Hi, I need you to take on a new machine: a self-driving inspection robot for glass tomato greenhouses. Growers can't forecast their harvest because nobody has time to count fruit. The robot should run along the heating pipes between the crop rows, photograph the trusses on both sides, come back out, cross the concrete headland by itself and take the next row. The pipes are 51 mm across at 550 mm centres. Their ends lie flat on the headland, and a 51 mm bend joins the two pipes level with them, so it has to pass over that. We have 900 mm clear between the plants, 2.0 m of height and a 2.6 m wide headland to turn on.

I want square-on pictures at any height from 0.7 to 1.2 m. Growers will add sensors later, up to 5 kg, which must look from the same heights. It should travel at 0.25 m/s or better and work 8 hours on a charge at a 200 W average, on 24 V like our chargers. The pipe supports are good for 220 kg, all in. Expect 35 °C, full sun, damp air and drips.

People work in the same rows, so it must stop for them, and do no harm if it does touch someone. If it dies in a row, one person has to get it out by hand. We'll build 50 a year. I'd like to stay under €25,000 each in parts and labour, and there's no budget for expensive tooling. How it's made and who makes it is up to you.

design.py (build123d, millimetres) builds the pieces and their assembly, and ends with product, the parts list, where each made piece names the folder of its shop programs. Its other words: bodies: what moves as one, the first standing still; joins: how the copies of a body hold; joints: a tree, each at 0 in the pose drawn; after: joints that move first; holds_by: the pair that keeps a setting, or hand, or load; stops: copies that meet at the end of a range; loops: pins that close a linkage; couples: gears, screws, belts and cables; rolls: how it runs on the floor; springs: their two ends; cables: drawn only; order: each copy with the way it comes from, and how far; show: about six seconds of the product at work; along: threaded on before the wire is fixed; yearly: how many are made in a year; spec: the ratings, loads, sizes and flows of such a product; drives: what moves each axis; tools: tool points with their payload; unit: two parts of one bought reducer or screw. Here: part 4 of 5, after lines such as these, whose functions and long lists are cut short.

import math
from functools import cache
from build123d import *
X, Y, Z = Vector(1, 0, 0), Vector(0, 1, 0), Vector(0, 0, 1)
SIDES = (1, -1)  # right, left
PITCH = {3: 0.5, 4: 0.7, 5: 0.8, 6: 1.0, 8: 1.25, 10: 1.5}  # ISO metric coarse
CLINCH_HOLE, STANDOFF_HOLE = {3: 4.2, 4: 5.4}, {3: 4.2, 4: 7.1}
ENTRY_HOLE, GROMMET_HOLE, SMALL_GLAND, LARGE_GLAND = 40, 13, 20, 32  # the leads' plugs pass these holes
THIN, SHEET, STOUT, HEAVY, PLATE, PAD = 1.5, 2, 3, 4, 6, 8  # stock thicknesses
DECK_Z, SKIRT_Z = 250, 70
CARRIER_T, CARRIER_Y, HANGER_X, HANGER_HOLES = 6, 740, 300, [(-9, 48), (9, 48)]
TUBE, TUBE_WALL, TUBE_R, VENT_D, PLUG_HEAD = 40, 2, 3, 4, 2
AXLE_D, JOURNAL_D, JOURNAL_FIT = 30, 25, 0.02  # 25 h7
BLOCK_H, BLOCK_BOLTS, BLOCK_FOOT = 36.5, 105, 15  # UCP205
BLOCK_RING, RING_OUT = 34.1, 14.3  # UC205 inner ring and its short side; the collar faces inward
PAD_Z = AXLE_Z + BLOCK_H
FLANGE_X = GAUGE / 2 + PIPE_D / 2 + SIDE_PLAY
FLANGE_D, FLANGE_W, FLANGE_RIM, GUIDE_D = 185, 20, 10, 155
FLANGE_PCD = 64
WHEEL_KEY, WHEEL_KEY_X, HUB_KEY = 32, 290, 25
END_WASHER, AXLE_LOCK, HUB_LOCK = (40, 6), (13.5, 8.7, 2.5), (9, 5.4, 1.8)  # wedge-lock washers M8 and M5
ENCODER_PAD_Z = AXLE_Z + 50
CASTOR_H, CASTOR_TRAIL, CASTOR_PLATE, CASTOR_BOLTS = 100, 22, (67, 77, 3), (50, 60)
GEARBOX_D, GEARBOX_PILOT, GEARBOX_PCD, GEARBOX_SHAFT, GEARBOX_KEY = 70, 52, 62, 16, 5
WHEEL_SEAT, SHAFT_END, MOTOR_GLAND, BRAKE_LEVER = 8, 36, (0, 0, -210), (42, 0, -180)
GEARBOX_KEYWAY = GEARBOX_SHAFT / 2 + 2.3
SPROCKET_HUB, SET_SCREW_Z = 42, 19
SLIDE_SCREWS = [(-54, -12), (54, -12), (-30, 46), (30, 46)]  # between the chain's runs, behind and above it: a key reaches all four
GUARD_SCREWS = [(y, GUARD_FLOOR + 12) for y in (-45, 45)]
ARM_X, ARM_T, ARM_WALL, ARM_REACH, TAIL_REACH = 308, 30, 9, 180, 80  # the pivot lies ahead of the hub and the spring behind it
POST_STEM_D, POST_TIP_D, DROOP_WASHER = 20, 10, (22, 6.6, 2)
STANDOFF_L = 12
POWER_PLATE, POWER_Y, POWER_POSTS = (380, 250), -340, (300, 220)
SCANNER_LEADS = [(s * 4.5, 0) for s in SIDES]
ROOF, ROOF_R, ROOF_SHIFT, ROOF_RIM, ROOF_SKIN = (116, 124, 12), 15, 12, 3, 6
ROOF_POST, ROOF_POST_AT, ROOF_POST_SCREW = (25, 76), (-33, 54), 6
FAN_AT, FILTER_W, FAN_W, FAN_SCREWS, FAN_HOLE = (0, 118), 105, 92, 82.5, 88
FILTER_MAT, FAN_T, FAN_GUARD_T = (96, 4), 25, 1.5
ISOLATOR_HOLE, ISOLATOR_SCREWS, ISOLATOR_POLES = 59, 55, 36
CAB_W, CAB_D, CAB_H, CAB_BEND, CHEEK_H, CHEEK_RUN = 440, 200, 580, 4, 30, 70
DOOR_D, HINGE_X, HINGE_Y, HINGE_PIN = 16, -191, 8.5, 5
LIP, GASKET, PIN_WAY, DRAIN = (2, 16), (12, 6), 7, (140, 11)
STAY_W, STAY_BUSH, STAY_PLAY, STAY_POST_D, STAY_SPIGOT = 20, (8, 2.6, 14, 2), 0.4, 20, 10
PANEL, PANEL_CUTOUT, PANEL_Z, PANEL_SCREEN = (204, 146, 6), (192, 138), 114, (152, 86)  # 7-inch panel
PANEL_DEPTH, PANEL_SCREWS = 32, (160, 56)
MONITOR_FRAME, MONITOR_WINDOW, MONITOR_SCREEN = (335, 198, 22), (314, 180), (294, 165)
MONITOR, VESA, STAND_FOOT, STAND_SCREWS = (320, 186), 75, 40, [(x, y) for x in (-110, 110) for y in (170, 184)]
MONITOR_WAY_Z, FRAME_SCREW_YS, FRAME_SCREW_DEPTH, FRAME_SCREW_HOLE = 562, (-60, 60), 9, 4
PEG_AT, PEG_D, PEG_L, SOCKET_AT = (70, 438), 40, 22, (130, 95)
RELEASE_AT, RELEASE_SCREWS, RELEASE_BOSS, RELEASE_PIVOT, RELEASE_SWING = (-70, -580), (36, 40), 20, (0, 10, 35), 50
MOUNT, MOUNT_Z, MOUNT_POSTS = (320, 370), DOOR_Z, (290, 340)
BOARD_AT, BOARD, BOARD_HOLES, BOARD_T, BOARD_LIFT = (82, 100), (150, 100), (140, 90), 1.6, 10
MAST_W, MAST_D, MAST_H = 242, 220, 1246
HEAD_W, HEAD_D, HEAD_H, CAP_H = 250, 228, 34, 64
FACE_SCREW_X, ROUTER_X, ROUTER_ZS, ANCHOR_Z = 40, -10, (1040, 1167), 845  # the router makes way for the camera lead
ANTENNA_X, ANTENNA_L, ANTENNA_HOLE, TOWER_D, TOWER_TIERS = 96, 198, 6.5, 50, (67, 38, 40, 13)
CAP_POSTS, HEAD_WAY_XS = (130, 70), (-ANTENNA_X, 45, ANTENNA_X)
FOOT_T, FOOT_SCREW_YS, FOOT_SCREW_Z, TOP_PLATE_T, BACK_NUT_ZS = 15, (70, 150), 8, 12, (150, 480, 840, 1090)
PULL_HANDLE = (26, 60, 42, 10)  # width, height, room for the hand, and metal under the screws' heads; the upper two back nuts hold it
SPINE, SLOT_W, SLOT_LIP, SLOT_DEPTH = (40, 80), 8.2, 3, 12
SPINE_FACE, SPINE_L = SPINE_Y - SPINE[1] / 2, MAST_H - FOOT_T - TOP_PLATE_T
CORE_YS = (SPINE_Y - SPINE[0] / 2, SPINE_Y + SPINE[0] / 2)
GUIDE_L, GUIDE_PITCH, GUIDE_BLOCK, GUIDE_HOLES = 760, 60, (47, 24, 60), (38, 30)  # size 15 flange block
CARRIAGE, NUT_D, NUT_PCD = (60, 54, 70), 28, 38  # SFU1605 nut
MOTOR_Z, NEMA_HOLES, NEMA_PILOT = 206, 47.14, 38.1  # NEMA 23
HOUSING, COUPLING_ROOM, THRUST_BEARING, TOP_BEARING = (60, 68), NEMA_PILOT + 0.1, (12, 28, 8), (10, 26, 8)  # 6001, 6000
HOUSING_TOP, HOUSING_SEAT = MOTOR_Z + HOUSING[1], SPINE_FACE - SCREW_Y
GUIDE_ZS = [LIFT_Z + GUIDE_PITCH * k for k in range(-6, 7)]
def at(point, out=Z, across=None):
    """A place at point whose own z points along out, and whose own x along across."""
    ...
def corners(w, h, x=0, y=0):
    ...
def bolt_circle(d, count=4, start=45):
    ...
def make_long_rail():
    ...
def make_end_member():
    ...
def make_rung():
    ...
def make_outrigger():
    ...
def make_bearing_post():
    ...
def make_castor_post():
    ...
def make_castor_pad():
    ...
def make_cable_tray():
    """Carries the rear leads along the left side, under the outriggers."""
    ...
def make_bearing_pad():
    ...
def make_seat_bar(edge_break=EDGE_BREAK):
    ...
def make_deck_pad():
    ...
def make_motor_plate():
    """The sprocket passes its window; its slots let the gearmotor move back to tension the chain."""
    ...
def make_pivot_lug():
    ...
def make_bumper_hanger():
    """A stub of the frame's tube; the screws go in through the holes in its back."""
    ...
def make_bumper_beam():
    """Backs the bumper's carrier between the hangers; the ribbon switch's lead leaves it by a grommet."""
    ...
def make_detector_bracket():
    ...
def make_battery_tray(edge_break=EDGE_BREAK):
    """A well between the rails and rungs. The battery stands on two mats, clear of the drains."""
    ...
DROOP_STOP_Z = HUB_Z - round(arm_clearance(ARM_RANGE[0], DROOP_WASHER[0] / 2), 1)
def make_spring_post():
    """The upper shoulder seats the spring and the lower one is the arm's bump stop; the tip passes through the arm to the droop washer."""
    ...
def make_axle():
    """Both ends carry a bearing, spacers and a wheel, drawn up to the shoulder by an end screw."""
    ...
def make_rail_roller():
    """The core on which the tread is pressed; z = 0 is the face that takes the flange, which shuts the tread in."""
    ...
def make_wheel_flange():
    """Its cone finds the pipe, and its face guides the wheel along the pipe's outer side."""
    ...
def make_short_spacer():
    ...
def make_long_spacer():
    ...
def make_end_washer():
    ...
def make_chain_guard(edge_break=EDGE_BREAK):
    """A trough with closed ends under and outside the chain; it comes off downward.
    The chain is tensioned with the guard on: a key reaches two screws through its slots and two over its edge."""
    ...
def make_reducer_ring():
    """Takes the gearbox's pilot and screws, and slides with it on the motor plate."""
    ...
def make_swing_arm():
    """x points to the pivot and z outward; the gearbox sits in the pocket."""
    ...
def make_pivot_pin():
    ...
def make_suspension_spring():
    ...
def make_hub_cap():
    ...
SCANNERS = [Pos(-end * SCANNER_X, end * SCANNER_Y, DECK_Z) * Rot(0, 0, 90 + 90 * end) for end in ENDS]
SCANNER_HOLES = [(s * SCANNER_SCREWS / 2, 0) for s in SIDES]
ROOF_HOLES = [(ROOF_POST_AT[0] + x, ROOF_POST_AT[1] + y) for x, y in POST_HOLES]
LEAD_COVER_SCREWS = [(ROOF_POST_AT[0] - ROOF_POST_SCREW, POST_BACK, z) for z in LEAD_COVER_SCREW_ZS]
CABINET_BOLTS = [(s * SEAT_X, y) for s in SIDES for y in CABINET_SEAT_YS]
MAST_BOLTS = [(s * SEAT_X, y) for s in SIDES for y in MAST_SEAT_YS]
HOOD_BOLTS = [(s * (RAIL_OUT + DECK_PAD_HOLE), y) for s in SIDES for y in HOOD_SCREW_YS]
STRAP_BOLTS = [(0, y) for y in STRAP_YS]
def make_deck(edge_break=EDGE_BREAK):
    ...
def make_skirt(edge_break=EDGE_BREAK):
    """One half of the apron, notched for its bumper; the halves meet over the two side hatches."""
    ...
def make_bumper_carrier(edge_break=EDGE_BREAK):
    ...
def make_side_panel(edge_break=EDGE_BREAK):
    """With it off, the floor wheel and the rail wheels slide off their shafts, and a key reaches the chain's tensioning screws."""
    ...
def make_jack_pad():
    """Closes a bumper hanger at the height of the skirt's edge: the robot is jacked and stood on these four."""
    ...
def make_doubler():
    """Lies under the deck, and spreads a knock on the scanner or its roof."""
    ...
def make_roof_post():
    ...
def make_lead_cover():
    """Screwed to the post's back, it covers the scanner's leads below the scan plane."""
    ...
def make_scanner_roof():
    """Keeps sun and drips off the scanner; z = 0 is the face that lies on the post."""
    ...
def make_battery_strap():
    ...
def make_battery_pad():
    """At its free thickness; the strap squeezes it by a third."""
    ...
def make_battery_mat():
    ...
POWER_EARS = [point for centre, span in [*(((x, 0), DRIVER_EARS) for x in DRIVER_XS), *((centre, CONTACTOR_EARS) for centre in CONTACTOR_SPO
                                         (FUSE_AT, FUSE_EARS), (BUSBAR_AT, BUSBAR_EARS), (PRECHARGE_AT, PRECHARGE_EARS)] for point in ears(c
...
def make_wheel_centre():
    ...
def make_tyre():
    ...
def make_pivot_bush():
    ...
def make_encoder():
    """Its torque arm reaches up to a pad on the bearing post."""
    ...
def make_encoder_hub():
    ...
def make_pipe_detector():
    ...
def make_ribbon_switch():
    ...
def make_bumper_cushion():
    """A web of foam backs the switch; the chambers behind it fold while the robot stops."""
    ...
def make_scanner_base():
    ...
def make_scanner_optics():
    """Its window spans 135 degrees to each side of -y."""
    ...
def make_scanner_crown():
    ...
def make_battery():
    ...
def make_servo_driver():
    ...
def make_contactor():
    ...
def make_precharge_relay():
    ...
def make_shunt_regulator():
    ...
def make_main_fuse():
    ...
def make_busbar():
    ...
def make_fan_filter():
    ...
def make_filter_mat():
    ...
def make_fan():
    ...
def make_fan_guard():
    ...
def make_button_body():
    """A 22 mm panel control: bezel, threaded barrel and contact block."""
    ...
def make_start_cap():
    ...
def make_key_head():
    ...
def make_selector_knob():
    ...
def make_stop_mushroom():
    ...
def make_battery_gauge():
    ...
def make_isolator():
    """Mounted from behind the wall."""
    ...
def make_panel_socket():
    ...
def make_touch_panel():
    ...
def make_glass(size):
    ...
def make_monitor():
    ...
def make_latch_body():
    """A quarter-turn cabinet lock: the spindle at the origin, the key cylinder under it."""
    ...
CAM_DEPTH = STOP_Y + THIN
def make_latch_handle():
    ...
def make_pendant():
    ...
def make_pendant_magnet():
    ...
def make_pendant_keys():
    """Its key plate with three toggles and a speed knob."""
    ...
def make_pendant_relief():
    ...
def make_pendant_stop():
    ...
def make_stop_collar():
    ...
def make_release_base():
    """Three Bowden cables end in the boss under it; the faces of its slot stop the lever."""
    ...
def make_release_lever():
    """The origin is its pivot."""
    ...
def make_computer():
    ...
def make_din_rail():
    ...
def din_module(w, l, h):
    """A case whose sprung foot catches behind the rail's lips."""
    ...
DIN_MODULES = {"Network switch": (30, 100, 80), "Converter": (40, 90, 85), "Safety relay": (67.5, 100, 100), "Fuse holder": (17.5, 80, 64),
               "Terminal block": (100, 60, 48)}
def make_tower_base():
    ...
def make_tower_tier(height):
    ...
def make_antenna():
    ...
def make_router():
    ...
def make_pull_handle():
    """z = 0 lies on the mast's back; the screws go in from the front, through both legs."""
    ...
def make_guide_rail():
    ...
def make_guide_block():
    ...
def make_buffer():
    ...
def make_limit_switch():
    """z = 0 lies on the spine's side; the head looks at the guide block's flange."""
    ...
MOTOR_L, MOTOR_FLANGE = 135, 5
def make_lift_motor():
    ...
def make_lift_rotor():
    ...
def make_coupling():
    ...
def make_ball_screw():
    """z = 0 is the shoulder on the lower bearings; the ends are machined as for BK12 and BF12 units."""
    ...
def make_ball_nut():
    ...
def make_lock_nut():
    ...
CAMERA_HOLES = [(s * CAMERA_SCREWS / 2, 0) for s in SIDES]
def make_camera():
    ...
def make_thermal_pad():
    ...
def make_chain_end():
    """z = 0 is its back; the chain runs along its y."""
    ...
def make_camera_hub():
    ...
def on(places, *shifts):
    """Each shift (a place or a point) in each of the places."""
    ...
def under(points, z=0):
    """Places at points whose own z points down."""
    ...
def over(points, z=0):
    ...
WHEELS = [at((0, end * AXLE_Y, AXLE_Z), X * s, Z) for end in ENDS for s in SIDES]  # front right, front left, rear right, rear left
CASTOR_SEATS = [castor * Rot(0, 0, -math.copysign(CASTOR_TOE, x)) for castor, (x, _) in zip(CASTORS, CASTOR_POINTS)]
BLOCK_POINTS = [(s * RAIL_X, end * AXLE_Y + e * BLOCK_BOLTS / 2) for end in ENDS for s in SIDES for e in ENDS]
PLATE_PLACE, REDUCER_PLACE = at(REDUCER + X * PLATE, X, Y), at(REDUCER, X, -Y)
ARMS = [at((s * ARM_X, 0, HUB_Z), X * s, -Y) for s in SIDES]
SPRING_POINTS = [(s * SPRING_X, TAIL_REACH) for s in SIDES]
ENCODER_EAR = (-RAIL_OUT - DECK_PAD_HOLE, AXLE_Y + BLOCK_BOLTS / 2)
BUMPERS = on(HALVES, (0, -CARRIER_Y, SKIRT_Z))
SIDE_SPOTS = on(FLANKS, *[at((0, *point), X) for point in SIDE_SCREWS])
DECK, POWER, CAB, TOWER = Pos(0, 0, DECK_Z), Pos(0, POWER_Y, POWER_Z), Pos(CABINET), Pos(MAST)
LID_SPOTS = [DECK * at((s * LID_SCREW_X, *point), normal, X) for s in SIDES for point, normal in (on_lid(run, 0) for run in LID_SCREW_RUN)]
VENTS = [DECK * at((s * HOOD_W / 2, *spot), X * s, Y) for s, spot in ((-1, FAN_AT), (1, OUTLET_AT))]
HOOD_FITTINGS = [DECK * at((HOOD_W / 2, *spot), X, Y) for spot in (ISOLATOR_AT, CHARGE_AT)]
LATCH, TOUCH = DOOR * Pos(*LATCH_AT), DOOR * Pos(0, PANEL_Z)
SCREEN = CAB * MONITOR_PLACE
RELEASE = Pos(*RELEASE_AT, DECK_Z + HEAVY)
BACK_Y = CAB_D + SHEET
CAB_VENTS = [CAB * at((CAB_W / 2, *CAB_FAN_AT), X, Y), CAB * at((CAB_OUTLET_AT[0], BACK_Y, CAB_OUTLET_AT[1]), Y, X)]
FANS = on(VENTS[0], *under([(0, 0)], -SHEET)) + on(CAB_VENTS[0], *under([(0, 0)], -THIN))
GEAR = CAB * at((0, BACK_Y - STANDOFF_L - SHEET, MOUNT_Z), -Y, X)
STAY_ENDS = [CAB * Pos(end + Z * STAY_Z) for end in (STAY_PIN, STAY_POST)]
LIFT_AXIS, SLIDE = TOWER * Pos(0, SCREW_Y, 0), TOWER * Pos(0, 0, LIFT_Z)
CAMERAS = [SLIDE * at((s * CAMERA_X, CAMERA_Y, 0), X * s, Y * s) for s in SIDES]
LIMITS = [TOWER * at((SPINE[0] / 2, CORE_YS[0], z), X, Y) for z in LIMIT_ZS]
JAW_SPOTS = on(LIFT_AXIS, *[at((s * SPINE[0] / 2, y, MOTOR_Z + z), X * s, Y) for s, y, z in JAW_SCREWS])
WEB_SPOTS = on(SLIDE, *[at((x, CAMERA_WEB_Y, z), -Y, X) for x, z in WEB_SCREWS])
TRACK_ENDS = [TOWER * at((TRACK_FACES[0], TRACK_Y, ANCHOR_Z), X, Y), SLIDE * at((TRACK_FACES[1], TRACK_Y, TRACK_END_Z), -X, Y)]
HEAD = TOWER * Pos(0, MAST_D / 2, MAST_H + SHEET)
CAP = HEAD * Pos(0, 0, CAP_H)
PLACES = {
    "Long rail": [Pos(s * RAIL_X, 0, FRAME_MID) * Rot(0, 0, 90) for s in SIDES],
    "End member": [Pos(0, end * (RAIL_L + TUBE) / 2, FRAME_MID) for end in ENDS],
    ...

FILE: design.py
WASHED = {  # washer: size, places
    "Block washer": (10, under(BLOCK_POINTS, PAD_Z - BLOCK_FOOT)),
    "Flange washer": (6, on(WHEELS, *over(bolt_circle(FLANGE_PCD), FLANGE_X + FLANGE_W))),
    "Reducer washer": (6, on(PLATE_PLACE, *over(SLIDE_SCREWS, PLATE))),
    "Cabinet washer": (8, over(CABINET_BOLTS, DECK_Z + HEAVY)),
    "Cam washer": (5, on(LATCH, *under([(0, 0)], -CAM_DEPTH - STOUT))),
}


def on_washers(name):
    size, places = WASHED[name]
    return on(places, (0, 0, WASHERS[size][2]))


# The screws of running gear, door stay, latch and lift go in with medium thread-locker, which no join lists
SCREWS = {  # screw: standard, places
    "Block screw": ("ISO4762 M10x30", on_washers("Block washer")),
    "Flange screw": ("ISO4762 M6x35", on_washers("Flange washer")),
    "Axle screw": ("ISO4762 M8x25", on(PLACES["Axle lock washer"], (0, 0, AXLE_LOCK[2]))),
    "Encoder screw": ("ISO4762 M6x10", under([ENCODER_EAR], ENCODER_PAD_Z - 2)),
    "Reducer screw": ("ISO4762 M6x14", on_washers("Reducer washer")),
    "Slide screw": ("ISO4762 M5x12", on(REDUCER_PLACE, *over(bolt_circle(GEARBOX_PCD), PLATE))),
    "Castor screw": ("ISO4762 M6x10", on(CASTOR_SEATS, *under(corners(*CASTOR_BOLTS), -CASTOR_PLATE[2]))),
    "Sprocket screw": ("ISO4026 M6x10", on(PLACES["Motor sprocket"], at((20, 0, SET_SCREW_Z), X))),
    "Guard screw": ("ISO7380 M4x10", on(PLATE_PLACE, *under(GUARD_SCREWS))),
    "Gearbox screw": ("ISO4762 M5x16", on(ARMS, *over(bolt_circle(GEARBOX_PCD), ARM_T))),
    "Hub screw": ("ISO4762 M5x40", on(PLACES["Hub lock washer"], (0, 0, HUB_LOCK[2]))),
    "Droop screw": ("ISO4762 M6x16", under(SPRING_POINTS, DROOP_STOP_Z - DROOP_WASHER[2])),
    "Bumper screw": ("ISO4762 M6x8", on(BUMPERS, *[at((s * HANGER_X + x, TUBE_WALL, z), Y) for s in SIDES for x, z in HANGER_HOLES])),
    "Side screw": ("ISO7380 M4x8", on(SIDE_SPOTS, (0, 0, STOUT))),
    "Scanner screw": ("ISO7380 M4x12", on(SCANNERS, *under(SCANNER_HOLES, -SHEET - HEAVY))),
    "Post screw": ("ISO7380 M4x16", on(SCANNERS, *under(ROOF_HOLES, -SHEET - HEAVY))),
    "Lead cover screw": ("ISO7380 M4x10", on(SCANNERS, *[at(Vector(point) + Y * SHEET, Y) for point in LEAD_COVER_SCREWS])),
    "Roof screw": ("ISO10642 M4x16", on(SCANNERS, *over(ROOF_HOLES, ROOF_POST[1] + ROOF_SKIN))),
    "Strap screw": ("ISO4762 M6x16", over(STRAP_BOLTS, DECK_Z + HEAVY + DECK_WASHER[2])),
    "Plate screw": ("ISO7380 M4x8", on(POWER, *corners(*POWER_POSTS)) + on(GEAR, *corners(*MOUNT_POSTS))),
    "Gear screw": ("ISO7380 M4x8", on(POWER, *over(POWER_EARS, 3))),
    "Hood screw": ("ISO4762 M6x14", over(HOOD_BOLTS, DECK_Z + SHEET + DECK_WASHER[2])),
    "Lid screw": ("ISO7380 M4x10", LID_SPOTS),
    "Fan screw": ("ISO7380 M4x35", on(FANS, *over(corners(FAN_SCREWS, FAN_SCREWS), FAN_T + FAN_GUARD_T))),
    "Filter screw": ("ISO7380 M4x10", on([VENTS[1], CAB_VENTS[1]], *under(corners(FAN_SCREWS, FAN_SCREWS), -SHEET))),
    "Isolator screw": ("ISO7380 M4x8", on(HOOD_FITTINGS[0], *corners(ISOLATOR_SCREWS, ISOLATOR_SCREWS))),
    "Cabinet screw": ("ISO4762 M8x16", on_washers("Cabinet washer")),
    "Stay screw": ("ISO4762 M4x10", on(STAY_ENDS, (0, 0, STAY_BUSH[1] + STAY_BUSH[3]))),
    "Release screw": ("ISO4762 M4x10", on(RELEASE, *over(corners(*RELEASE_SCREWS), STOUT))),
    "Bar screw": ("ISO4762 M5x12", on(CAB, *[at((x, THIN, z), Y) for x, z in BAR_SCREWS])),
    "Clamp screw": ("ISO7380 M4x8", on(TOUCH, *under(corners(*PANEL_SCREWS), -PANEL_DEPTH - SHEET))),
    "Cam screw": ("ISO4762 M5x10", on_washers("Cam washer")),
    "Monitor screw": ("ISO7380 M4x8", on(SCREEN, *under(corners(VESA, VESA), -STAND_DEPTH - SHEET))),
    "Frame screw": ("ISO7380 M3x6", on(SCREEN, *[at((s * MONITOR_FRAME[0] / 2, y, -FRAME_SCREW_DEPTH), X * s) for s in SIDES for y in FRAME_SCREW_YS])),
    "Stand screw": ("ISO7380 M4x8", on(CAB, *under(STAND_SCREWS, CAB_H - SHEET))),
    "Holder screw": ("ISO7380 M4x8", on(CAB, *[at((CAB_W / 2 + STOUT, *point), X) for point in HOLDER_SCREWS])),
    "Peg screw": ("ISO7380 M6x16", on(CAB, at((CAB_IN, *PEG_AT), -X))),
    "Back screw": ("ISO7380 M4x8", on(CAB, *[at((x, BACK_Y, z), Y) for x, z in BACK_SCREWS])),
    "Computer screw": ("ISO7380 M4x8", on(GEAR, *over(MOUNT_EARS, 2))),
    "DIN screw": ("ISO7380 M4x6", on(GEAR, *over(DIN_SCREWS, 1))),
    "Board screw": ("ISO7380 M3x6", on(PLACES["Interface board"], *over(corners(*BOARD_HOLES), BOARD_T))),
    "Mast screw": ("ISO4762 M8x25", over(MAST_BOLTS, DECK_Z + FOOT_T)),
    "Spine screw": ("ISO10642 M8x30", on(TOWER, *under([(0, y) for y in CORE_YS]))),
    "Guide screw": ("ISO4762 M4x20", on(TOWER, *[at((0, SPINE_FACE - 9.7, z), -Y) for z in GUIDE_ZS])),
    "Buffer screw": ("ISO4762 M4x20", on(PLACES["Buffer"], (0, 0, 12))),
    "Jaw screw": ("ISO4762 M6x20", on(JAW_SPOTS, (0, 0, (HOUSING[0] - SPINE[0]) / 2))),
    "Switch screw": ("ISO4762 M4x16", on(LIMITS, (0, 0, 8))),
    "Bearing screw": ("ISO4762 M5x12", on(LIFT_AXIS, *over(NEMA_POINTS, HOUSING_TOP + STOUT))),
    "Motor screw": ("ISO4762 M5x16", on(LIFT_AXIS, *under(NEMA_POINTS, MOTOR_Z - MOTOR_FLANGE))),
    "Nut screw": ("ISO4762 M5x20", on(PLACES["Ball nut"], *under(bolt_circle(NUT_PCD), -10))),
    "Carriage screw": ("ISO4762 M5x65", on(SLIDE, *[at((x, CAMERA_WEB_Y, z), -Y) for x, z in corners(*GUIDE_HOLES)])),
    "Camera screw": ("ISO7380 M3x6", on(CAMERAS, *under(CAMERA_HOLES, -STOUT))),
    "Light screw": ("ISO7380 M3x8", on(PLACES["Light board"], *over(LIGHT_SCREWS, BOARD_T))),
    "Hub box screw": ("ISO7380 M3x8", on(WEB_SPOTS, (0, 0, SHEET))),
    "Chain end screw": ("ISO7380 M3x5", on(TRACK_ENDS, *under(TRACK_END_SCREWS, -SHEET))),
    "Housing screw": ("ISO7380 M5x10", on(TOWER, *[at((0, MAST_D, z), Y) for z in BACK_NUT_ZS[:2]])),
    "Handle screw": ("ISO4762 M5x20", on(TOWER, *[at((0, MAST_D + PULL_HANDLE[3], z), Y) for z in BACK_NUT_ZS[2:]])),
    "Foot screw": ("ISO7380 M4x12", on(TOWER, *[at((s * MAST_W / 2, y, z), X * s) for s, y, z in FOOT_SCREWS])),
    "Cover screw": ("ISO7380 M4x8", on(TOWER, *[at((s * MAST_W / 2, y, z), X * s) for s, y, z in COVER_SCREWS])),
    "Face screw": ("ISO7380 M4x8", on(TOWER, *[at((x, 0, z), -Y) for x, z in ROUTER_SCREWS + ANCHOR_SCREWS])),
    "Head screw": ("ISO4762 M8x30", on(HEAD, *[(0, y - MAST_D / 2) for y in CORE_YS])),
    "Cap screw": ("ISO7380 M4x8", on(CAP, *corners(*CAP_POSTS))),
}
PLACES |= {name: places for name, (_, places) in (WASHED | SCREWS).items()}


def placed(name, piece=None):
    if name in SCREWS:
        piece = make_screw(SCREWS[name][0])
    elif name in WASHED:
        piece = make_washer(WASHED[name][0])
    return [place * piece for place in PLACES[name]]


if __name__ == "__main__":
    assembly = Compound(children=[
        *placed("Long rail", make_long_rail()),  # Long rail
        *placed("End member", make_end_member()),  # End member
        *placed("Rung", make_rung()),  # Rung
        *placed("Outrigger", make_outrigger()),  # Outrigger
        *placed("Bearing post", make_bearing_post()),  # Bearing post
        *placed("Bearing pad", make_bearing_pad()),  # Bearing pad
        *placed("Castor post", make_castor_post()),  # Castor post
        *placed("Castor pad", make_castor_pad()),  # Castor pad
        *placed("Cable tray", make_cable_tray()),  # Cable tray
        *placed("Seat bar", make_seat_bar()),  # Seat bar
        *placed("Deck pad", make_deck_pad()),  # Deck pad
        *placed("Motor plate", make_motor_plate()),  # Motor plate
        *placed("Reducer ring", make_reducer_ring()),  # Reducer ring
        *placed("Pivot lug", make_pivot_lug()),  # Pivot lug
        *placed("Bumper hanger", make_bumper_hanger()),  # Bumper hanger
        *placed("Jack pad", make_jack_pad()),  # Jack pad
        *placed("Bumper beam", make_bumper_beam()),  # Bumper beam
        *placed("Detector bracket", make_detector_bracket()),  # Detector bracket
        *placed("Battery tray", make_battery_tray()),  # Battery tray
        *placed("Spring post", make_spring_post()),  # Spring post
        *placed("Droop washer", make_sleeve(*DROOP_WASHER)),  # Droop washer
        *placed("Tube plug", make_tube_plug()),  # Tube plug
        *placed("Castor plate", make_castor_plate()),  # Castor plate
        *placed("Castor fork", make_castor_fork()),  # Castor fork
        *placed("Castor wheel", make_castor_wheel()),  # Castor wheel
        *placed("Axle", make_axle()),  # Axle
        *placed("Pillow block", make_pillow_block()),  # Pillow block
        *placed("Bearing insert", make_sleeve(34, JOURNAL_D, BLOCK_RING)),  # Bearing insert
        *placed("Short spacer", make_short_spacer()),  # Short spacer
        *placed("Long spacer", make_long_spacer()),  # Long spacer
        *placed("Wheel key", make_key(WHEEL_KEY)),  # Wheel key
        *placed("Hub key", make_key(HUB_KEY)),  # Hub key
        *placed("Rail roller", make_rail_roller()),  # Rail roller
        *placed("Tread band", make_tread_band()),  # Tread band
        *placed("Roller tread", make_roller_tread()),  # Roller tread
        *placed("Wheel flange", make_wheel_flange()),  # Wheel flange
        *placed("End washer", make_end_washer()),  # End washer
        *placed("Axle lock washer", make_sleeve(*AXLE_LOCK)),  # Axle lock washer
        *placed("Axle sprocket", make_axle_sprocket()),  # Axle sprocket
        *placed("Encoder", make_encoder()),  # Encoder
        *placed("Encoder hub", make_encoder_hub()),  # Encoder hub
        *placed("Rail gearmotor", make_gearmotor()),  # Rail gearmotor
        *placed("Reducer output", make_gearbox_output()),  # Reducer output
        *placed("Motor sprocket", make_motor_sprocket()),  # Motor sprocket
        *placed("Chain", make_chain()),  # Chain
        *placed("Chain guard", make_chain_guard()),  # Chain guard
        *placed("Guard nut", make_clinch_nut(4)),  # Guard nut
        *placed("Swing arm", make_swing_arm()),  # Swing arm
        *placed("Pivot bush", make_pivot_bush()),  # Pivot bush
        *placed("Pivot pin", make_pivot_pin()),  # Pivot pin
        *placed("Pivot clip", make_e_clip()),  # Pivot clip
        *placed("Suspension spring", make_suspension_spring()),  # Suspension spring
        *placed("Floor gearmotor", make_gearmotor()),  # Floor gearmotor
        *placed("Gearbox output", make_gearbox_output()),  # Gearbox output
        *placed("Wheel centre", make_wheel_centre()),  # Wheel centre
        *placed("Tyre", make_tyre()),  # Tyre
        *placed("Hub cap", make_hub_cap()),  # Hub cap
        *placed("Hub lock washer", make_sleeve(*HUB_LOCK)),  # Hub lock washer
        *placed("Pipe detector", make_pipe_detector()),  # Pipe detector
        *placed("Detector nut", make_thin_nut(24, 18, 4)),  # Detector nut
        *placed("Bumper carrier", make_bumper_carrier()),  # Bumper carrier
        *placed("Ribbon switch", make_ribbon_switch()),  # Ribbon switch
        *placed("Lead bush", make_lead_bush()),  # Lead bush
        *placed("Bumper cushion", make_bumper_cushion()),  # Bumper cushion
        *placed("Deck", make_deck()),  # Deck
        *placed("Skirt", make_skirt()),  # Skirt
        *placed("Skirt nut", make_clinch_nut(4)),  # Skirt nut
        *placed("Side panel", make_side_panel()),  # Side panel
        *placed("Scanner base", make_scanner_base()),  # Scanner base
        *placed("Scanner optics", make_scanner_optics()),  # Scanner optics
        *placed("Scanner crown", make_scanner_crown()),  # Scanner crown
        *placed("Doubler", make_doubler()),  # Doubler
        *placed("Roof post", make_roof_post()),  # Roof post
        *placed("Lead cover", make_lead_cover()),  # Lead cover
        *placed("Scanner roof", make_scanner_roof()),  # Scanner roof
        *placed("Battery", make_battery()),  # Battery
        *placed("Battery mat", make_battery_mat()),  # Battery mat
        *placed("Battery strap", make_battery_strap()),  # Battery strap
        *placed("Battery pad", make_battery_pad()),  # Battery pad
        *placed("Plate standoff", make_sleeve(STANDOFF_HOLE[4], 4, STANDOFF_L)),  # Plate standoff
        *placed("Power plate", make_power_plate()),  # Power plate
        *placed("Power nut", make_clinch_nut(4)),  # Power nut
        *placed("Servo driver", make_servo_driver()),  # Servo driver
        *placed("Stepper driver", make_servo_driver()),  # Stepper driver
        *placed("Contactor", make_contactor()),  # Contactor
        *placed("Precharge relay", make_precharge_relay()),  # Precharge relay
        *placed("Shunt regulator", make_shunt_regulator()),  # Shunt regulator
        *placed("Main fuse", make_main_fuse()),  # Main fuse
        *placed("Busbar", make_busbar()),  # Busbar
        *placed("Hood right side", make_hood_right_side()),  # Hood right side
        *placed("Hood left side", make_hood_left_side()),  # Hood left side
        *placed("Hood front", make_hood_front()),  # Hood front
        *placed("Hood rear", make_hood_rear()),  # Hood rear
        *placed("Hood rim", make_hood_rim()),  # Hood rim
        *placed("Lid gasket", make_lid_gasket()),  # Lid gasket
        *placed("Deck washer", make_sleeve(*DECK_WASHER)),  # Deck washer
        *placed("Hood lid", make_hood_lid()),  # Hood lid
        *placed("Lid nut", make_clinch_nut(4)),  # Lid nut
        *placed("Fan filter", make_fan_filter()),  # Fan filter
        *placed("Filter mat", make_filter_mat()),  # Filter mat
        *placed("Fan", make_fan()),  # Fan
        *placed("Fan guard", make_fan_guard()),  # Fan guard
        *placed("Isolator", make_isolator()),  # Isolator
        *placed("Charging socket", make_panel_socket()),  # Charging socket
        *placed("Panel nut", make_thin_nut(26, 22, 4)),  # Panel nut
        *placed("Floor entry", make_grommet(ENTRY_HOLE, 4, HEAVY, ENTRY_WAYS)),  # Floor entry
        *placed("Cable entry", make_grommet(ENTRY_HOLE, 4, SHEET, ENTRY_WAYS)),  # Cable entry
        *placed("Hood entry", make_hood_entry()),  # Hood entry
        *placed("Small gland", make_cable_gland(SMALL_GLAND, 6.5, SCANNER_LEADS)),  # Small gland
        *placed("Small gland nut", make_thin_nut(26, SMALL_GLAND, 5)),  # Small gland nut
        *placed("Large gland", make_cable_gland(LARGE_GLAND, 12.5, [(0, 0)])),  # Large gland
        *placed("Large gland nut", make_thin_nut(39, LARGE_GLAND, 5)),  # Large gland nut
        *placed("Grommet", make_grommet(GROMMET_HOLE, 2, SHEET, [(0, 0)])),  # Grommet
        *placed("Cabinet shell", make_cabinet_shell()),  # Cabinet shell
        *placed("Cabinet top", make_cabinet_top()),  # Cabinet top
        *placed("Cabinet floor", make_cabinet_floor()),  # Cabinet floor
        *placed("Door stop", make_door_stop()),  # Door stop
        *placed("Hinge lug", make_hinge_lug()),  # Hinge lug
        *placed("Hinge pin", make_sleeve(HINGE_PIN, 3, 12)),  # Hinge pin
        *placed("Hinge washer", make_washer(5)),  # Hinge washer
        *placed("Back nut", make_clinch_nut(4)),  # Back nut
        *placed("Holder nut", make_clinch_nut(4)),  # Holder nut
        *placed("Blanking plug", make_grommet(PIN_WAY, 2, THIN, [])),  # Blanking plug
        *placed("Seal lip", make_seal_lip()),  # Seal lip
        *placed("Door gasket", make_door_gasket()),  # Door gasket
        *placed("Stay lug", make_stay_lug()),  # Stay lug
        *placed("Stay post", make_stay_post()),  # Stay post
        *placed("Stay bush", make_stay_bush()),  # Stay bush
        *placed("Door stay", make_door_stay()),  # Door stay
        *placed("Door", make_door()),  # Door
        *placed("Touch panel", make_touch_panel()),  # Touch panel
        *placed("Touch glass", make_glass(PANEL_SCREEN)),  # Touch glass
        *placed("Panel clamp", make_panel_clamp()),  # Panel clamp
        *placed("Latch body", make_latch_body()),  # Latch body
        *placed("Latch handle", make_latch_handle()),  # Latch handle
        *placed("Latch cam", make_latch_cam()),  # Latch cam
        *placed("Push bar", make_push_bar()),  # Push bar
        *placed("Bar bracket", make_bar_bracket()),  # Bar bracket

        *placed("Start button", make_button_body()),  # Start button
        *placed("Start cap", make_start_cap()),  # Start cap
        *placed("Key switch", make_button_body()),  # Key switch
        *placed("Key head", make_key_head()),  # Key head
        *placed("Battery gauge", make_battery_gauge()),  # Battery gauge
        *placed("Selector", make_button_body()),  # Selector
        *placed("Selector knob", make_selector_knob()),  # Selector knob
        *placed("Stop button", make_button_body()),  # Stop button
        *placed("Stop mushroom", make_stop_mushroom()),  # Stop mushroom
        *placed("Release base", make_release_base()),  # Release base
        *placed("Release lever", make_release_lever()),  # Release lever
        *placed("Monitor stand", make_monitor_stand()),  # Monitor stand
        *placed("Stand nut", make_clinch_nut(4)),  # Stand nut
        *placed("Frame nut", make_clinch_nut(3)),  # Frame nut
        *placed("Monitor", make_monitor()),  # Monitor
        *placed("Monitor glass", make_glass(MONITOR_SCREEN)),  # Monitor glass
        *placed("Monitor frame", make_monitor_frame()),  # Monitor frame
        *placed("Pendant holder", make_pendant_holder()),  # Pendant holder
        *placed("Lead peg", make_lead_peg()),  # Lead peg
        *placed("Pendant", make_pendant()),  # Pendant
        *placed("Pendant magnet", make_pendant_magnet()),  # Pendant magnet
        *placed("Pendant keys", make_pendant_keys()),  # Pendant keys
        *placed("Pendant collar", make_stop_collar()),  # Pendant collar
        *placed("Pendant stop", make_pendant_stop()),  # Pendant stop
        *placed("Pendant relief", make_pendant_relief()),  # Pendant relief
        *placed("Pendant socket", make_panel_socket()),  # Pendant socket
        *placed("Cabinet back", make_cabinet_back()),  # Cabinet back
        *placed("Mounting plate", make_mounting_plate()),  # Mounting plate
        *placed("Mounting nut", make_clinch_nut(4)),  # Mounting nut
        *placed("Computer", make_computer()),  # Computer
        *placed("Board standoff", make_sleeve(STANDOFF_HOLE[3], 3, BOARD_LIFT)),  # Board standoff
        *placed("Interface board", make_interface_board()),  # Interface board
        *placed("DIN rail", make_din_rail()),  # DIN rail
        *placed("Network switch", din_module(*DIN_MODULES["Network switch"])),  # Network switch
        *placed("Converter", din_module(*DIN_MODULES["Converter"])),  # Converter
        *placed("Safety relay", din_module(*DIN_MODULES["Safety relay"])),  # Safety relay
        *placed("Fuse holder", din_module(*DIN_MODULES["Fuse holder"])),  # Fuse holder
        *placed("Terminal block", din_module(*DIN_MODULES["Terminal block"])),  # Terminal block
        *placed("Mast foot", make_mast_foot()),  # Mast foot
        *placed("Mast spine", make_mast_spine()),  # Mast spine
        *placed("Nut strip", make_nut_strip()),  # Nut strip
        *placed("Housing slot nut", make_slot_nut(5)),  # Housing slot nut
        *placed("Switch slot nut", make_slot_nut(4)),  # Switch slot nut
        *placed("Jaw slot nut", make_slot_nut(6)),  # Jaw slot nut
        *placed("Limit switch", make_limit_switch()),  # Limit switch
        *placed("Guide rail", make_guide_rail()),  # Guide rail
        *placed("Guide block", make_guide_block()),  # Guide block
        *placed("Buffer", make_buffer()),  # Buffer
        *placed("Lift motor", make_lift_motor()),  # Lift motor
        *placed("Lift rotor", make_lift_rotor()),  # Lift rotor
        *placed("Coupling", make_coupling()),  # Coupling
        *placed("Bearing housing", make_bearing_housing()),  # Bearing housing
        *placed("Bearing cap", make_bearing_cap()),  # Bearing cap
        *placed("Lower bearing outer", make_sleeve(28, 17.7, 8)),  # Lower bearing outer
        *placed("Lower bearing inner", make_sleeve(17.1, 12, 8)),  # Lower bearing inner
        *placed("Top bearing outer", make_sleeve(26, 15.7, 8)),  # Top bearing outer
        *placed("Top bearing inner", make_sleeve(15.1, 10, 8)),  # Top bearing inner
        *placed("Lock nut", make_lock_nut()),  # Lock nut
        *placed("Ball screw", make_ball_screw()),  # Ball screw
        *placed("Ball nut", make_ball_nut()),  # Ball nut
        *placed("Carriage", make_carriage()),  # Carriage
        *placed("Camera bracket", make_camera_bracket()),  # Camera bracket
        *placed("Camera", make_camera()),  # Camera
        *placed("Camera hub", make_camera_hub()),  # Camera hub
        *placed("Hub box nut", make_clinch_nut(3)),  # Hub box nut
        *placed("Light nut", make_clinch_nut(3)),  # Light nut
        *placed("Payload nut", make_clinch_nut(4)),  # Payload nut
        *placed("Thermal pad", make_thermal_pad()),  # Thermal pad
        *placed("Light board", make_light_board()),  # Light board
        *placed("Top plate", make_top_plate()),  # Top plate
        *placed("Mast back", make_mast_back()),  # Mast back
        *placed("Mast side", make_mast_side()),  # Mast side
        *placed("Window gasket", make_window_gasket()),  # Window gasket
        *placed("Window", make_window()),  # Window
        *placed("Mast cover", make_mast_cover()),  # Mast cover
        *placed("Cover nut", make_clinch_nut(4)),  # Cover nut
        *placed("Router", make_router()),  # Router
        *placed("Pull handle", make_pull_handle()),  # Pull handle
        *placed("Cable anchor", make_cable_anchor()),  # Cable anchor
        *placed("Chain arm", make_chain_arm()),  # Chain arm
        *placed("Chain end", make_chain_end()),  # Chain end
        *placed("Anchor nut", make_clinch_nut(4)),  # Anchor nut
        *placed("Mast head", make_mast_head()),  # Mast head
        *placed("Head nut", make_clinch_nut(4)),  # Head nut
        *placed("Cap spacer", make_cap_spacer()),  # Cap spacer
        *placed("Mast cap", make_mast_cap()),  # Mast cap
        *placed("Tower base", make_tower_base()),  # Tower base
        *placed("Green tier", make_tower_tier(TOWER_TIERS[1])),  # Green tier
        *placed("Red tier", make_tower_tier(TOWER_TIERS[2])),  # Red tier
        *placed("Tower lid", make_tower_tier(TOWER_TIERS[3])),  # Tower lid
        *placed("Antenna", make_antenna()),  # Antenna
        *placed("Antenna nut", make_thin_nut(8, 6.35, 2)),  # Antenna nut
        *placed("Block washer"),  # Block washer
        *placed("Flange washer"),  # Flange washer
        *placed("Reducer washer"),  # Reducer washer
        *placed("Cabinet washer"),  # Cabinet washer
        *placed("Cam washer"),  # Cam washer
        *placed("Block screw"),  # Block screw
        *placed("Flange screw"),  # Flange screw
        *placed("Axle screw"),  # Axle screw
        *placed("Encoder screw"),  # Encoder screw
        *placed("Reducer screw"),  # Reducer screw
        *placed("Slide screw"),  # Slide screw
        *placed("Castor screw"),  # Castor screw
        *placed("Sprocket screw"),  # Sprocket screw
        *placed("Guard screw"),  # Guard screw
        *placed("Gearbox screw"),  # Gearbox screw
        *placed("Hub screw"),  # Hub screw
        *placed("Droop screw"),  # Droop screw
        *placed("Bumper screw"),  # Bumper screw
        *placed("Side screw"),  # Side screw
        *placed("Scanner screw"),  # Scanner screw
        *placed("Post screw"),  # Post screw
        *placed("Lead cover screw"),  # Lead cover screw
        *placed("Roof screw"),  # Roof screw
        *placed("Strap screw"),  # Strap screw
        *placed("Plate screw"),  # Plate screw
        *placed("Gear screw"),  # Gear screw
        *placed("Hood screw"),  # Hood screw
        *placed("Lid screw"),  # Lid screw
        *placed("Fan screw"),  # Fan screw
        *placed("Filter screw"),  # Filter screw
        *placed("Isolator screw"),  # Isolator screw
        *placed("Cabinet screw"),  # Cabinet screw
        *placed("Stay screw"),  # Stay screw
        *placed("Release screw"),  # Release screw
        *placed("Bar screw"),  # Bar screw
        *placed("Clamp screw"),  # Clamp screw
        *placed("Cam screw"),  # Cam screw
        *placed("Monitor screw"),  # Monitor screw
        *placed("Frame screw"),  # Frame screw
        *placed("Stand screw"),  # Stand screw
        *placed("Holder screw"),  # Holder screw
        *placed("Peg screw"),  # Peg screw
        *placed("Back screw"),  # Back screw
        *placed("Computer screw"),  # Computer screw
        *placed("DIN screw"),  # DIN screw
        *placed("Board screw"),  # Board screw
        *placed("Mast screw"),  # Mast screw
        *placed("Spine screw"),  # Spine screw
        *placed("Guide screw"),  # Guide screw
        *placed("Buffer screw"),  # Buffer screw
        *placed("Jaw screw"),  # Jaw screw
        *placed("Switch screw"),  # Switch screw
        *placed("Bearing screw"),  # Bearing screw
        *placed("Motor screw"),  # Motor screw
        *placed("Nut screw"),  # Nut screw
        *placed("Carriage screw"),  # Carriage screw
        *placed("Camera screw"),  # Camera screw
        *placed("Light screw"),  # Light screw
        *placed("Hub box screw"),  # Hub box screw
        *placed("Chain end screw"),  # Chain end screw
        *placed("Housing screw"),  # Housing screw
        *placed("Handle screw"),  # Handle screw
        *placed("Foot screw"),  # Foot screw
        *placed("Cover screw"),  # Cover screw
        *placed("Face screw"),  # Face screw
        *placed("Head screw"),  # Head screw
        *placed("Cap screw"),  # Cap screw
    ])


# ---------------------------------------------------------------- Pieces

BLUE, PALE, WHITE, FRAME_GREY = "#0d4488 paint", "#b9c3ee paint", "white paint", "dark grey paint"
ZINC, ALU, BLACK = "zinc steel", "aluminium", "black plastic"
S235, DC01, DX51, C45, FREE_CUT = "mild steel S235", "steel DC01", "galvanised steel DX51D", "steel C45", "free-cutting steel 11SMnPb30"
AL_SHEET, AL_BAR, AL_PROFILE = "aluminium 5052-H32", "aluminium 6061-T6", "aluminium 6063-T6"

MADE = [
    (S235, FRAME_GREY, ["Long rail", "End member", "Rung", "Outrigger", "Bearing post", "Bearing pad", "Seat bar", "Deck pad", "Motor plate",
                        "Pivot lug", "Bumper hanger", "Detector bracket", "Battery tray", "Spring post", "Castor post", "Castor pad", "Bumper beam",
                        "Jack pad"]),
    (DC01, FRAME_GREY, ["Cable tray"]),
    (C45, ZINC, ["Axle", "Pivot pin"]),
    (FREE_CUT, ZINC, ["Short spacer", "Long spacer", "End washer", "Hub cap", "Stay bush"]),
    ("PA6", BLACK, ["Wheel flange"]),
    ("spring steel", "blackened steel", ["Suspension spring"]),
    (DC01, BLUE, ["Deck", "Skirt", "Cabinet shell", "Cabinet top", "Door stop", "Cabinet back", "Door", "Monitor frame", "Monitor stand"]),
    (S235, BLUE, ["Cabinet floor", "Hinge lug", "Seal lip", "Stay lug", "Stay post"]),
    (DC01, ZINC, ["Panel clamp", "Latch cam", "Door stay", "Bearing cap", "Cable anchor", "Chain arm"]),
    (DC01, "black paint", ["Pendant holder", "Chain guard"]),
    (S235, ZINC, ["Battery strap", "Doubler", "Nut strip", "Reducer ring"]),
    (DX51, ZINC, ["Power plate", "Mounting plate"]),
    (AL_SHEET, BLUE, ["Hood right side", "Hood left side", "Hood front", "Hood rear", "Hood rim", "Mast side", "Mast back", "Mast cover", "Mast head",
                      "Side panel", "Lead cover"]),
    (AL_SHEET, PALE, ["Hood lid", "Mast cap"]),
    (AL_SHEET, "black anodised aluminium", ["Camera bracket"]),
    (S235, "black paint", ["Bumper carrier"]),
    (AL_BAR, BLUE, ["Roof post", "Scanner roof"]),
    (AL_BAR, WHITE, ["Bar bracket"]),
    (AL_PROFILE, WHITE, ["Push bar"]),
    (AL_BAR, ALU, ["Rail roller", "Swing arm", "Mast foot", "Top plate", "Bearing housing", "Carriage"]),
    (AL_PROFILE, ALU, ["Mast spine"]),
    ("foam", BLACK, ["Window gasket", "Door gasket", "Lid gasket", "Battery pad"]),
    ("rubber EPDM", "black rubber", ["Battery mat"]),
    ("acrylic", "clear", ["Window"]),
    ("acetal (POM)", BLACK, ["Lead peg"]),
    ("FR4", "green plastic", ["Interface board"]),
    ("FR4", "white plastic", ["Light board"]),
]


def threads(d, points, z0, z1, male=False, pitch=None):
    return [{"male": male, "d": d, "pitch": pitch or PITCH[d], "from": [x, y, z0], "to": [x, y, z1]} for x, y in points]


def bought(name, finish, material, grams, screw_threads=()):
    return {"bought": name, "finish": finish, "material": material, "grams": grams} | ({"threads": list(screw_threads)} if screw_threads else {})


CENTRE = [(0, 0)]
BARREL = threads(22, CENTRE, 0, -14, True, 1)  # M22 x 1
GEARMOTOR = "servo gearmotor 24 V 200 W 3000 rpm IP65 with encoder and hand-release brake, size 70 planetary gearbox 50:1, output bearings for 1.5 kN at 32 mm"
CASTOR = "self-centring swivel castor 75 x 28, spring cam 0.3 N m, nylon wheel, plate 77 x 67, 100 high, 120 kg"
SAFETY_BUMPER = "safety bumper ISO 13856-3, 740 x 60 x 110, four-wire, face and corners active, trips under 60 N within 10 mm, 65 mm overtravel under 400 N"
RELEASE_SET = "brake release lever for three Bowden cables, latching, with two NC contacts"
LIFT_MOTOR = "closed-loop stepper motor NEMA 23, 24 V 3 A 1.2 N m, with brake and encoder"
PILLOW_BLOCK, FLOOR_WHEEL = "pillow block bearing UCP205, sealed", "drive wheel 200 x 40, polyurethane on aluminium, offset hub, bore 16 with keyway"
PRESS_ON_TYRE = "press-on tyre 125 x 50, bore 80, polyurethane 92 Shore A on a steel band"
ENCODER = "hollow-shaft encoder 25 mm, 24 V, 1024 lines, with torque arm"
SCANNER = "safety-related 2D laser scanner 270 degrees, head set at 45 degrees on its base, 10 to 30 V 4 W, with field outputs, field-select inputs and Ethernet"
TOUCH_PANEL, DISPLAY = "touch panel 7 inch, 24 V 6 W, RS-485", "monitor 13.3 inch, 10 W over USB-C, VESA 75"
LOCK, HAND_SET = "quarter-turn cabinet lock with key cylinder", "hand pendant with emergency stop, magnetic back and coiled lead"
START, KEY, MODE, STOP = "push button 22 mm, green", "key switch 22 mm", "selector switch 22 mm", "emergency stop button 22 mm, 2 NC"
GUIDE, BALL_SCREW, SIGNAL = "linear guide HGR15 x 760 with block HGW15", "ball screw SFU1605 x 1013, ends machined", "signal tower 50 mm, red and green, 18 to 30 V 2 W"

BOUGHT = {
    "Pillow block": bought(PILLOW_BLOCK, "#3f6b57 paint", "cast iron", 680),
    "Bearing insert": bought(PILLOW_BLOCK, "steel", "bearing steel 100Cr6", 110),
    "Wheel key": bought("parallel key DIN 6885 A 8x7x32", "steel", C45, 13),
    "Hub key": bought("parallel key DIN 6885 A 8x7x25", "steel", C45, 10),
    "Castor plate": bought(CASTOR, ZINC, DC01, 200),
    "Castor fork": bought(CASTOR, ZINC, DC01, 190),
    "Castor wheel": bought(CASTOR, "#cdb9a0 plastic", "PA6", 110),
    "Tread band": bought(PRESS_ON_TYRE, "blackened steel", S235, 205),
    "Roller tread": bought(PRESS_ON_TYRE, "#4a4640 rubber", "TPU", 400),
    "Axle sprocket": bought("sprocket 08B-1, 14 teeth, bore 25 with keyway", "blackened steel", C45, 240),
    "Motor sprocket": bought("sprocket 08B-1, 14 teeth, bore 16 with keyway", "blackened steel", C45, 300,
                             [{"male": False, "d": 6, "pitch": 1, "from": [SPROCKET_HUB / 2, 0, SET_SCREW_Z], "to": [GEARBOX_KEYWAY, 0, SET_SCREW_Z]}]),
    "Chain": bought("roller chain 08B-1, 40 links", "steel", C45, 355),
    "Encoder": bought(ENCODER, BLACK, AL_BAR, 260),
    "Encoder hub": bought(ENCODER, "steel", "stainless steel 304", 100),
    **{name: bought(GEARMOTOR, "black paint", AL_BAR, 2900, threads(5, bolt_circle(GEARBOX_PCD), 0, -8)) for name in ("Rail gearmotor", "Floor gearmotor")},
    **{name: bought(GEARMOTOR, "steel", C45, 210, threads(5, CENTRE, SHAFT_END, SHAFT_END - 12.5)) for name in ("Reducer output", "Gearbox output")},
    "Release base": bought(RELEASE_SET, "black paint", "aluminium A380", 220),
    "Release lever": bought(RELEASE_SET, "#c0281e paint", "aluminium A380", 50),
    "Wheel centre": bought(FLOOR_WHEEL, ALU, "aluminium A380", 840),
    "Tyre": bought(FLOOR_WHEEL, "#4a4640 rubber", "TPU", 410),
    "Pivot bush": bought("flanged wrapped bronze bush 12 x 14 x 12", "bronze", "phosphor bronze", 6),
    "Tube plug": bought("ribbed plug for square tube 40 x 40 x 2", BLACK, "LDPE", 6),
    "Droop washer": bought("extra large washer ISO 7094 M6", ZINC, S235, 5),
    "Deck washer": bought("large washer ISO 7093 M6", ZINC, S235, 2.8),
    "Axle lock washer": bought("wedge-lock washer pair DIN 25201 M8", ZINC, C45, 1.5),
    "Hub lock washer": bought("wedge-lock washer pair DIN 25201 M5", ZINC, C45, 0.5),
    "Pivot clip": {"bought": "DIN6799 10"},
    "Pipe detector": bought("inductive sensor M18, 20 mm range, 10 to 30 V", "steel", "stainless steel 304", 60, threads(18, CENTRE, 0, 62, True, 1)),
    "Detector nut": bought("sensor nut M18x1", "steel", "stainless steel 304", 8, threads(18, CENTRE, 0, 4, pitch=1)),
    "Bumper cushion": bought(SAFETY_BUMPER, "#f7c21e plastic", "foam", 420),
    "Ribbon switch": bought(SAFETY_BUMPER, "black rubber", "PVC", 130),
    "Scanner base": bought(SCANNER, "#e4e2e0 plastic", "aluminium A380", 150, threads(4, SCANNER_HOLES, 0, 8)),
    "Scanner optics": bought(SCANNER, "#07465c plastic", "PC", 70),
    "Scanner crown": bought(SCANNER, BLACK, "PC", 20),
    "Battery": bought("battery pack LiFePO4 25.6 V 80 Ah, sealed IP65, with BMS protection and thermistor", "#2b2d30 plastic", "ABS", 19000),
    "Plate standoff": {"bought": "STANDOFF M4x12"},
    "Board standoff": {"bought": "STANDOFF M3x10"},
    "Thermal pad": bought("thermal pad 84 x 28 x 0.5, glass-reinforced, insulating, 1.6 W/mK", "grey rubber", "silicone", 3),
    "Servo driver": bought("servo driver 24 V, 20 A rated, 40 A peak, RS-485, safe torque off, safe brake output, encoder output", "black paint", AL_PROFILE, 450),
    "Stepper driver": bought("closed-loop stepper driver 24 V 5 A, RS-485, safe torque off, safe brake output, limit inputs", "#2f5d3a paint", AL_PROFILE, 350),
    "Contactor": bought("DC contactor 100 A, coil 9 to 36 V with suppressor, mirror contact", BLACK, "PBT-GF30 V0", 220),
    "Precharge relay": bought("precharge relay with 10 ohm 50 W resistor, coil 9 to 36 V", "#b08d2e paint", AL_PROFILE, 80),
    "Shunt regulator": bought("shunt regulator 29.5 V, bus-powered, with 5 ohm 150 W resistor", "#b08d2e paint", AL_PROFILE, 300),
    "Main fuse": bought("ANL fuse 80 A in holder", "#a83228 plastic", "PBT-GF30 V0", 110),
    "Busbar": bought("three-pole distribution block 125 A with six branch fuses", "grey plastic", "PA6 V0", 300),
    **{f"{name} nut": {"bought": "CLINCH M4"} for name in ("Guard", "Skirt", "Power", "Lid", "Back", "Holder", "Stand", "Mounting", "Cover", "Anchor", "Head", "Payload")},
    **{f"{name} nut": {"bought": "CLINCH M3"} for name in ("Frame", "Hub box", "Light")},
    "Fan filter": bought("filter grille for 92 mm fan", BLACK, "ABS V0", 45, threads(4, corners(FAN_SCREWS, FAN_SCREWS), 0, 9)),
    "Filter mat": bought("filter mat G3, 96 x 4", "grey plastic", "felt", 2),
    "Fan": bought("fan 92 x 25, 12 to 30 V 3 W, 85 m3/h", BLACK, "PBT-GF30 V0", 95),
    "Fan guard": bought("finger guard for 92 mm fan", ZINC, DC01, 35),
    "Isolator": bought("battery isolator switch 100 A, rear mounting", "#c0281e plastic", "PA6-GF30 V0", 200, threads(4, corners(ISOLATOR_SCREWS, ISOLATOR_SCREWS), -SHEET, -SHEET - 8)),
    "Charging socket": bought("charging socket 30 A with pilot contact, keyed, with cap, 22 mm", BLACK, "PA6 V0", 40, BARREL),
    "Pendant socket": bought("circular socket and plug, 16 pins, keyed, 22 mm", BLACK, "PA6 V0", 40, BARREL),
    "Panel nut": bought("panel nut M22x1", "steel", "brass C360", 7, threads(22, CENTRE, 0, 4, pitch=1)),
    "Cable entry": bought("split cable entry grommet, 7 ways, for a 40 mm hole in 2 mm sheet", "black rubber", "rubber EPDM", 12),
    "Hood entry": bought("split slide-in cable entry, 7 ways, for a 40 mm notch in 2 mm sheet", "black rubber", "rubber EPDM", 24),
    "Floor entry": bought("split cable entry grommet, 7 ways, for a 40 mm hole in 4 mm sheet", "black rubber", "rubber EPDM", 14),
    "Blanking plug": bought("blind grommet for a 7 mm hole", "black rubber", "rubber EPDM", 0.6),
    "Small gland": bought("split cable gland M20x1.5, two ways", BLACK, "PA6", 12, threads(SMALL_GLAND, CENTRE, 0, -8, True, 1.5)),
    "Small gland nut": bought("gland nut M20x1.5", BLACK, "PA6", 2, threads(SMALL_GLAND, CENTRE, 0, 5, pitch=1.5)),
    "Large gland": bought("split cable gland M32x1.5", BLACK, "PA6", 26, threads(LARGE_GLAND, CENTRE, 0, -8, True, 1.5)),
    "Large gland nut": bought("gland nut M32x1.5", BLACK, "PA6", 4, threads(LARGE_GLAND, CENTRE, 0, 5, pitch=1.5)),
    "Lead bush": bought("cable grommet bush for an 8 mm hole, bore 5", BLACK, "PA6", 1),
    "Grommet": bought("grommet for a 13 mm hole", "black rubber", "rubber EPDM", 1),
    "Hinge pin": bought("spring pin ISO 8752 5x12", "steel", "stainless spring steel 301", 1.2),
    "Hinge washer": {"bought": "NYLON M5"},
    "Touch panel": bought(TOUCH_PANEL, "#2b2a2c plastic", "PC-ABS V0", 520, threads(4, corners(*PANEL_SCREWS), -PANEL_DEPTH, 8 - PANEL_DEPTH)),
    "Touch glass": bought(TOUCH_PANEL, "#b4b8e0 plastic", "glass", 35),
    "Latch body": bought(LOCK, "#dcdcdc paint", "zinc", 110, BARREL),
    "Latch handle": bought(LOCK, "#dcdcdc paint", "zinc", 70, threads(5, CENTRE, 0.2 - CAM_DEPTH - STOUT, 11 - CAM_DEPTH - STOUT)),
    "Start button": bought(START, "chrome", "zinc", 45, BARREL),
    "Start cap": bought(START, "#1fa588 plastic", "PC", 5),
    "Key switch": bought(KEY, "chrome", "zinc", 45, BARREL),
    "Key head": bought(KEY, "#3a3836 plastic", "PA6", 10),
    "Selector": bought(MODE, "chrome", "zinc", 45, BARREL),
    "Selector knob": bought(MODE, BLACK, "PA6", 6),
    "Stop button": bought(STOP, "chrome", "zinc", 50, BARREL),
    "Stop mushroom": bought(STOP, "#c8181e plastic", "PA6", 15),
    "Battery gauge": bought("battery gauge 24 V, 22 mm", BLACK, "ABS", 25, BARREL),
    "Monitor": bought(DISPLAY, "#3c3f52 plastic", AL_BAR, 1000, threads(4, corners(VESA, VESA), -STAND_DEPTH, 8 - STAND_DEPTH)),
    "Monitor glass": bought(DISPLAY, "#d5dcfa plastic", "glass", 120),
    "Pendant": bought(HAND_SET, "#d8d8ea plastic", "ABS", 220),
    "Pendant magnet": {"bought": "MAGNET 25x5"},
    "Pendant keys": bought(HAND_SET, BLACK, "ABS", 20),
    "Pendant collar": bought(HAND_SET, "#f2b818 plastic", "ABS", 3),
    "Pendant stop": bought(HAND_SET, "#d8281a plastic", "ABS", 12),
    "Pendant relief": bought(HAND_SET, BLACK, "PA6", 5),
    "Computer": bought("fanless vision computer 12 V 40 W, with USB-C display port", "#33363a paint", AL_PROFILE, 1400),
    "DIN rail": bought("DIN rail 35 x 7.5 x 310", ZINC, DX51, 105),
    "Network switch": bought("Ethernet switch, 5 ports, 12 to 36 V 3 W, passive PoE, DIN rail clip", "#33363a paint", AL_SHEET, 220),
    "Converter": bought("DC-DC converter 18 to 36 V to 12 V 100 W, DIN rail clip", "#9aa0a6 paint", AL_SHEET, 400),
    "Safety relay": bought("programmable safety relay 17 to 30 V, 10 ms, 28 inputs, 12 outputs, speed monitor, manual and automatic reset, DIN rail clip",
                           "#f2c718 plastic", "PA6 V0", 400),
    "Fuse holder": bought("fuse holder 10 x 38 with fuse and minus link, DIN rail clip", "white plastic", "PA6 V0", 60),
    "Terminal block": bought("terminal block, 32 poles, DIN rail clip", "grey plastic", "PA6 V0", 230),
    "Housing slot nut": bought("T-slot nut 8 with spring ball, M5", ZINC, S235, 10, threads(5, CENTRE, 0, 5)),
    "Switch slot nut": bought("T-slot nut 8 with spring ball, M4", ZINC, S235, 10, threads(4, CENTRE, 0, 5)),
    "Jaw slot nut": bought("T-slot nut 8 with spring ball, M6", ZINC, S235, 10, threads(6, CENTRE, 0, 5)),
    "Limit switch": bought("inductive limit sensor, flat, 4 mm range, 24 V", "#e07818 plastic", "PBT-GF30", 20),
    "Guide rail": bought(GUIDE, "steel", "bearing steel 100Cr6", 1100),
    "Guide block": bought(GUIDE, "steel", "bearing steel 100Cr6", 170,
                          [{"male": False, "d": 5, "pitch": 0.8, "from": [x, -GUIDE_BLOCK[1], z], "to": [x, 10 - GUIDE_BLOCK[1], z]} for x, z in corners(*GUIDE_HOLES)]),
    "Buffer": bought("rubber buffer 30 x 14 x 18 with steel insert", "black rubber", "rubber NR", 10),
    "Lift motor": bought(LIFT_MOTOR, "black paint", AL_BAR, 1400),
    "Lift rotor": bought(LIFT_MOTOR, "steel", C45, 27),
    "Coupling": bought("clamp coupling 25 x 30, bores 8 and 10", ALU, AL_BAR, 35),
    "Lower bearing outer": {"bought": "BEARING 6001"},
    "Lower bearing inner": {"bought": "BEARING 6001"},
    "Top bearing outer": {"bought": "BEARING 6000"},
    "Top bearing inner": {"bought": "BEARING 6000"},
    "Lock nut": bought("bearing lock nut M12x1", "blackened steel", C45, 9, threads(12, CENTRE, 0, 8, pitch=1)),
    "Ball screw": bought(BALL_SCREW, "steel", "hardened shaft steel", 1400, threads(12, CENTRE, -15, -28, True, 1)),
    "Ball nut": bought(BALL_SCREW, "steel", "case-hardening steel 16MnCr5", 190),
    "Camera": bought("stereo depth camera, USB 5 V 2 W", "#55585c paint", AL_BAR, 75, threads(3, CAMERA_HOLES, 0, 4)),
    "Camera hub": bought("USB hub and lamp junction box, 24 V", BLACK, "ABS", 60),
    "Chain end": bought("end bracket with strain relief for an energy chain 15 x 23, R65", BLACK, "PA6-GF30", 8, threads(3, TRACK_END_SCREWS, 0, 3)),
    "Router": bought("4G and Wi-Fi router, 24 V 5 W over its Ethernet cable", "#33363a paint", AL_SHEET, 320, threads(4, corners(2 * FACE_SCREW_X, ROUTER_ZS[1] - ROUTER_ZS[0]), 0, 8)),
    "Cap spacer": bought("hexagon spacer M4 x 62, male-female", "brass", "brass C360", 21,
                         threads(4, CENTRE, 0, -6, True) + threads(4, CENTRE, CAP_H - SHEET, CAP_H - SHEET - 10)),
    "Tower base": bought(SIGNAL, "#e4e2e0 plastic", "ABS", 70, threads(22, CENTRE, 0, -10, True, 1)),
    "Green tier": bought(SIGNAL, "#0b8a68 plastic", "PC", 30),
    "Red tier": bought(SIGNAL, "#e02a1e plastic", "PC", 30),
    "Tower lid": bought(SIGNAL, "#f0ece6 plastic", "ABS", 8),
    "Antenna": bought("rod antenna with SMA bulkhead", BLACK, "ABS", 25, threads(6.35, CENTRE, 0, -10, True, 0.7)),
    "Antenna nut": bought("SMA nut 1/4-36", "brass", "brass C360", 0.5, threads(6.35, CENTRE, 0, 2, pitch=0.7)),
    "Pull handle": bought("pull handle, aluminium, 250 between screws, 60 high, screwed from the front", "black paint", AL_BAR, 450),
}
PIECES = {name: {"folder": name.lower().replace(" ", "_"), "material": material, "finish": finish} for material, finish, names in MADE for name in names}
PIECES |= BOUGHT | {name: {"bought": standard, "finish": ZINC} for name, (standard, _) in SCREWS.items()} | {name: {"bought": f"ISO7089 M{d}"} for name, (d, _) in WASHED.items()}
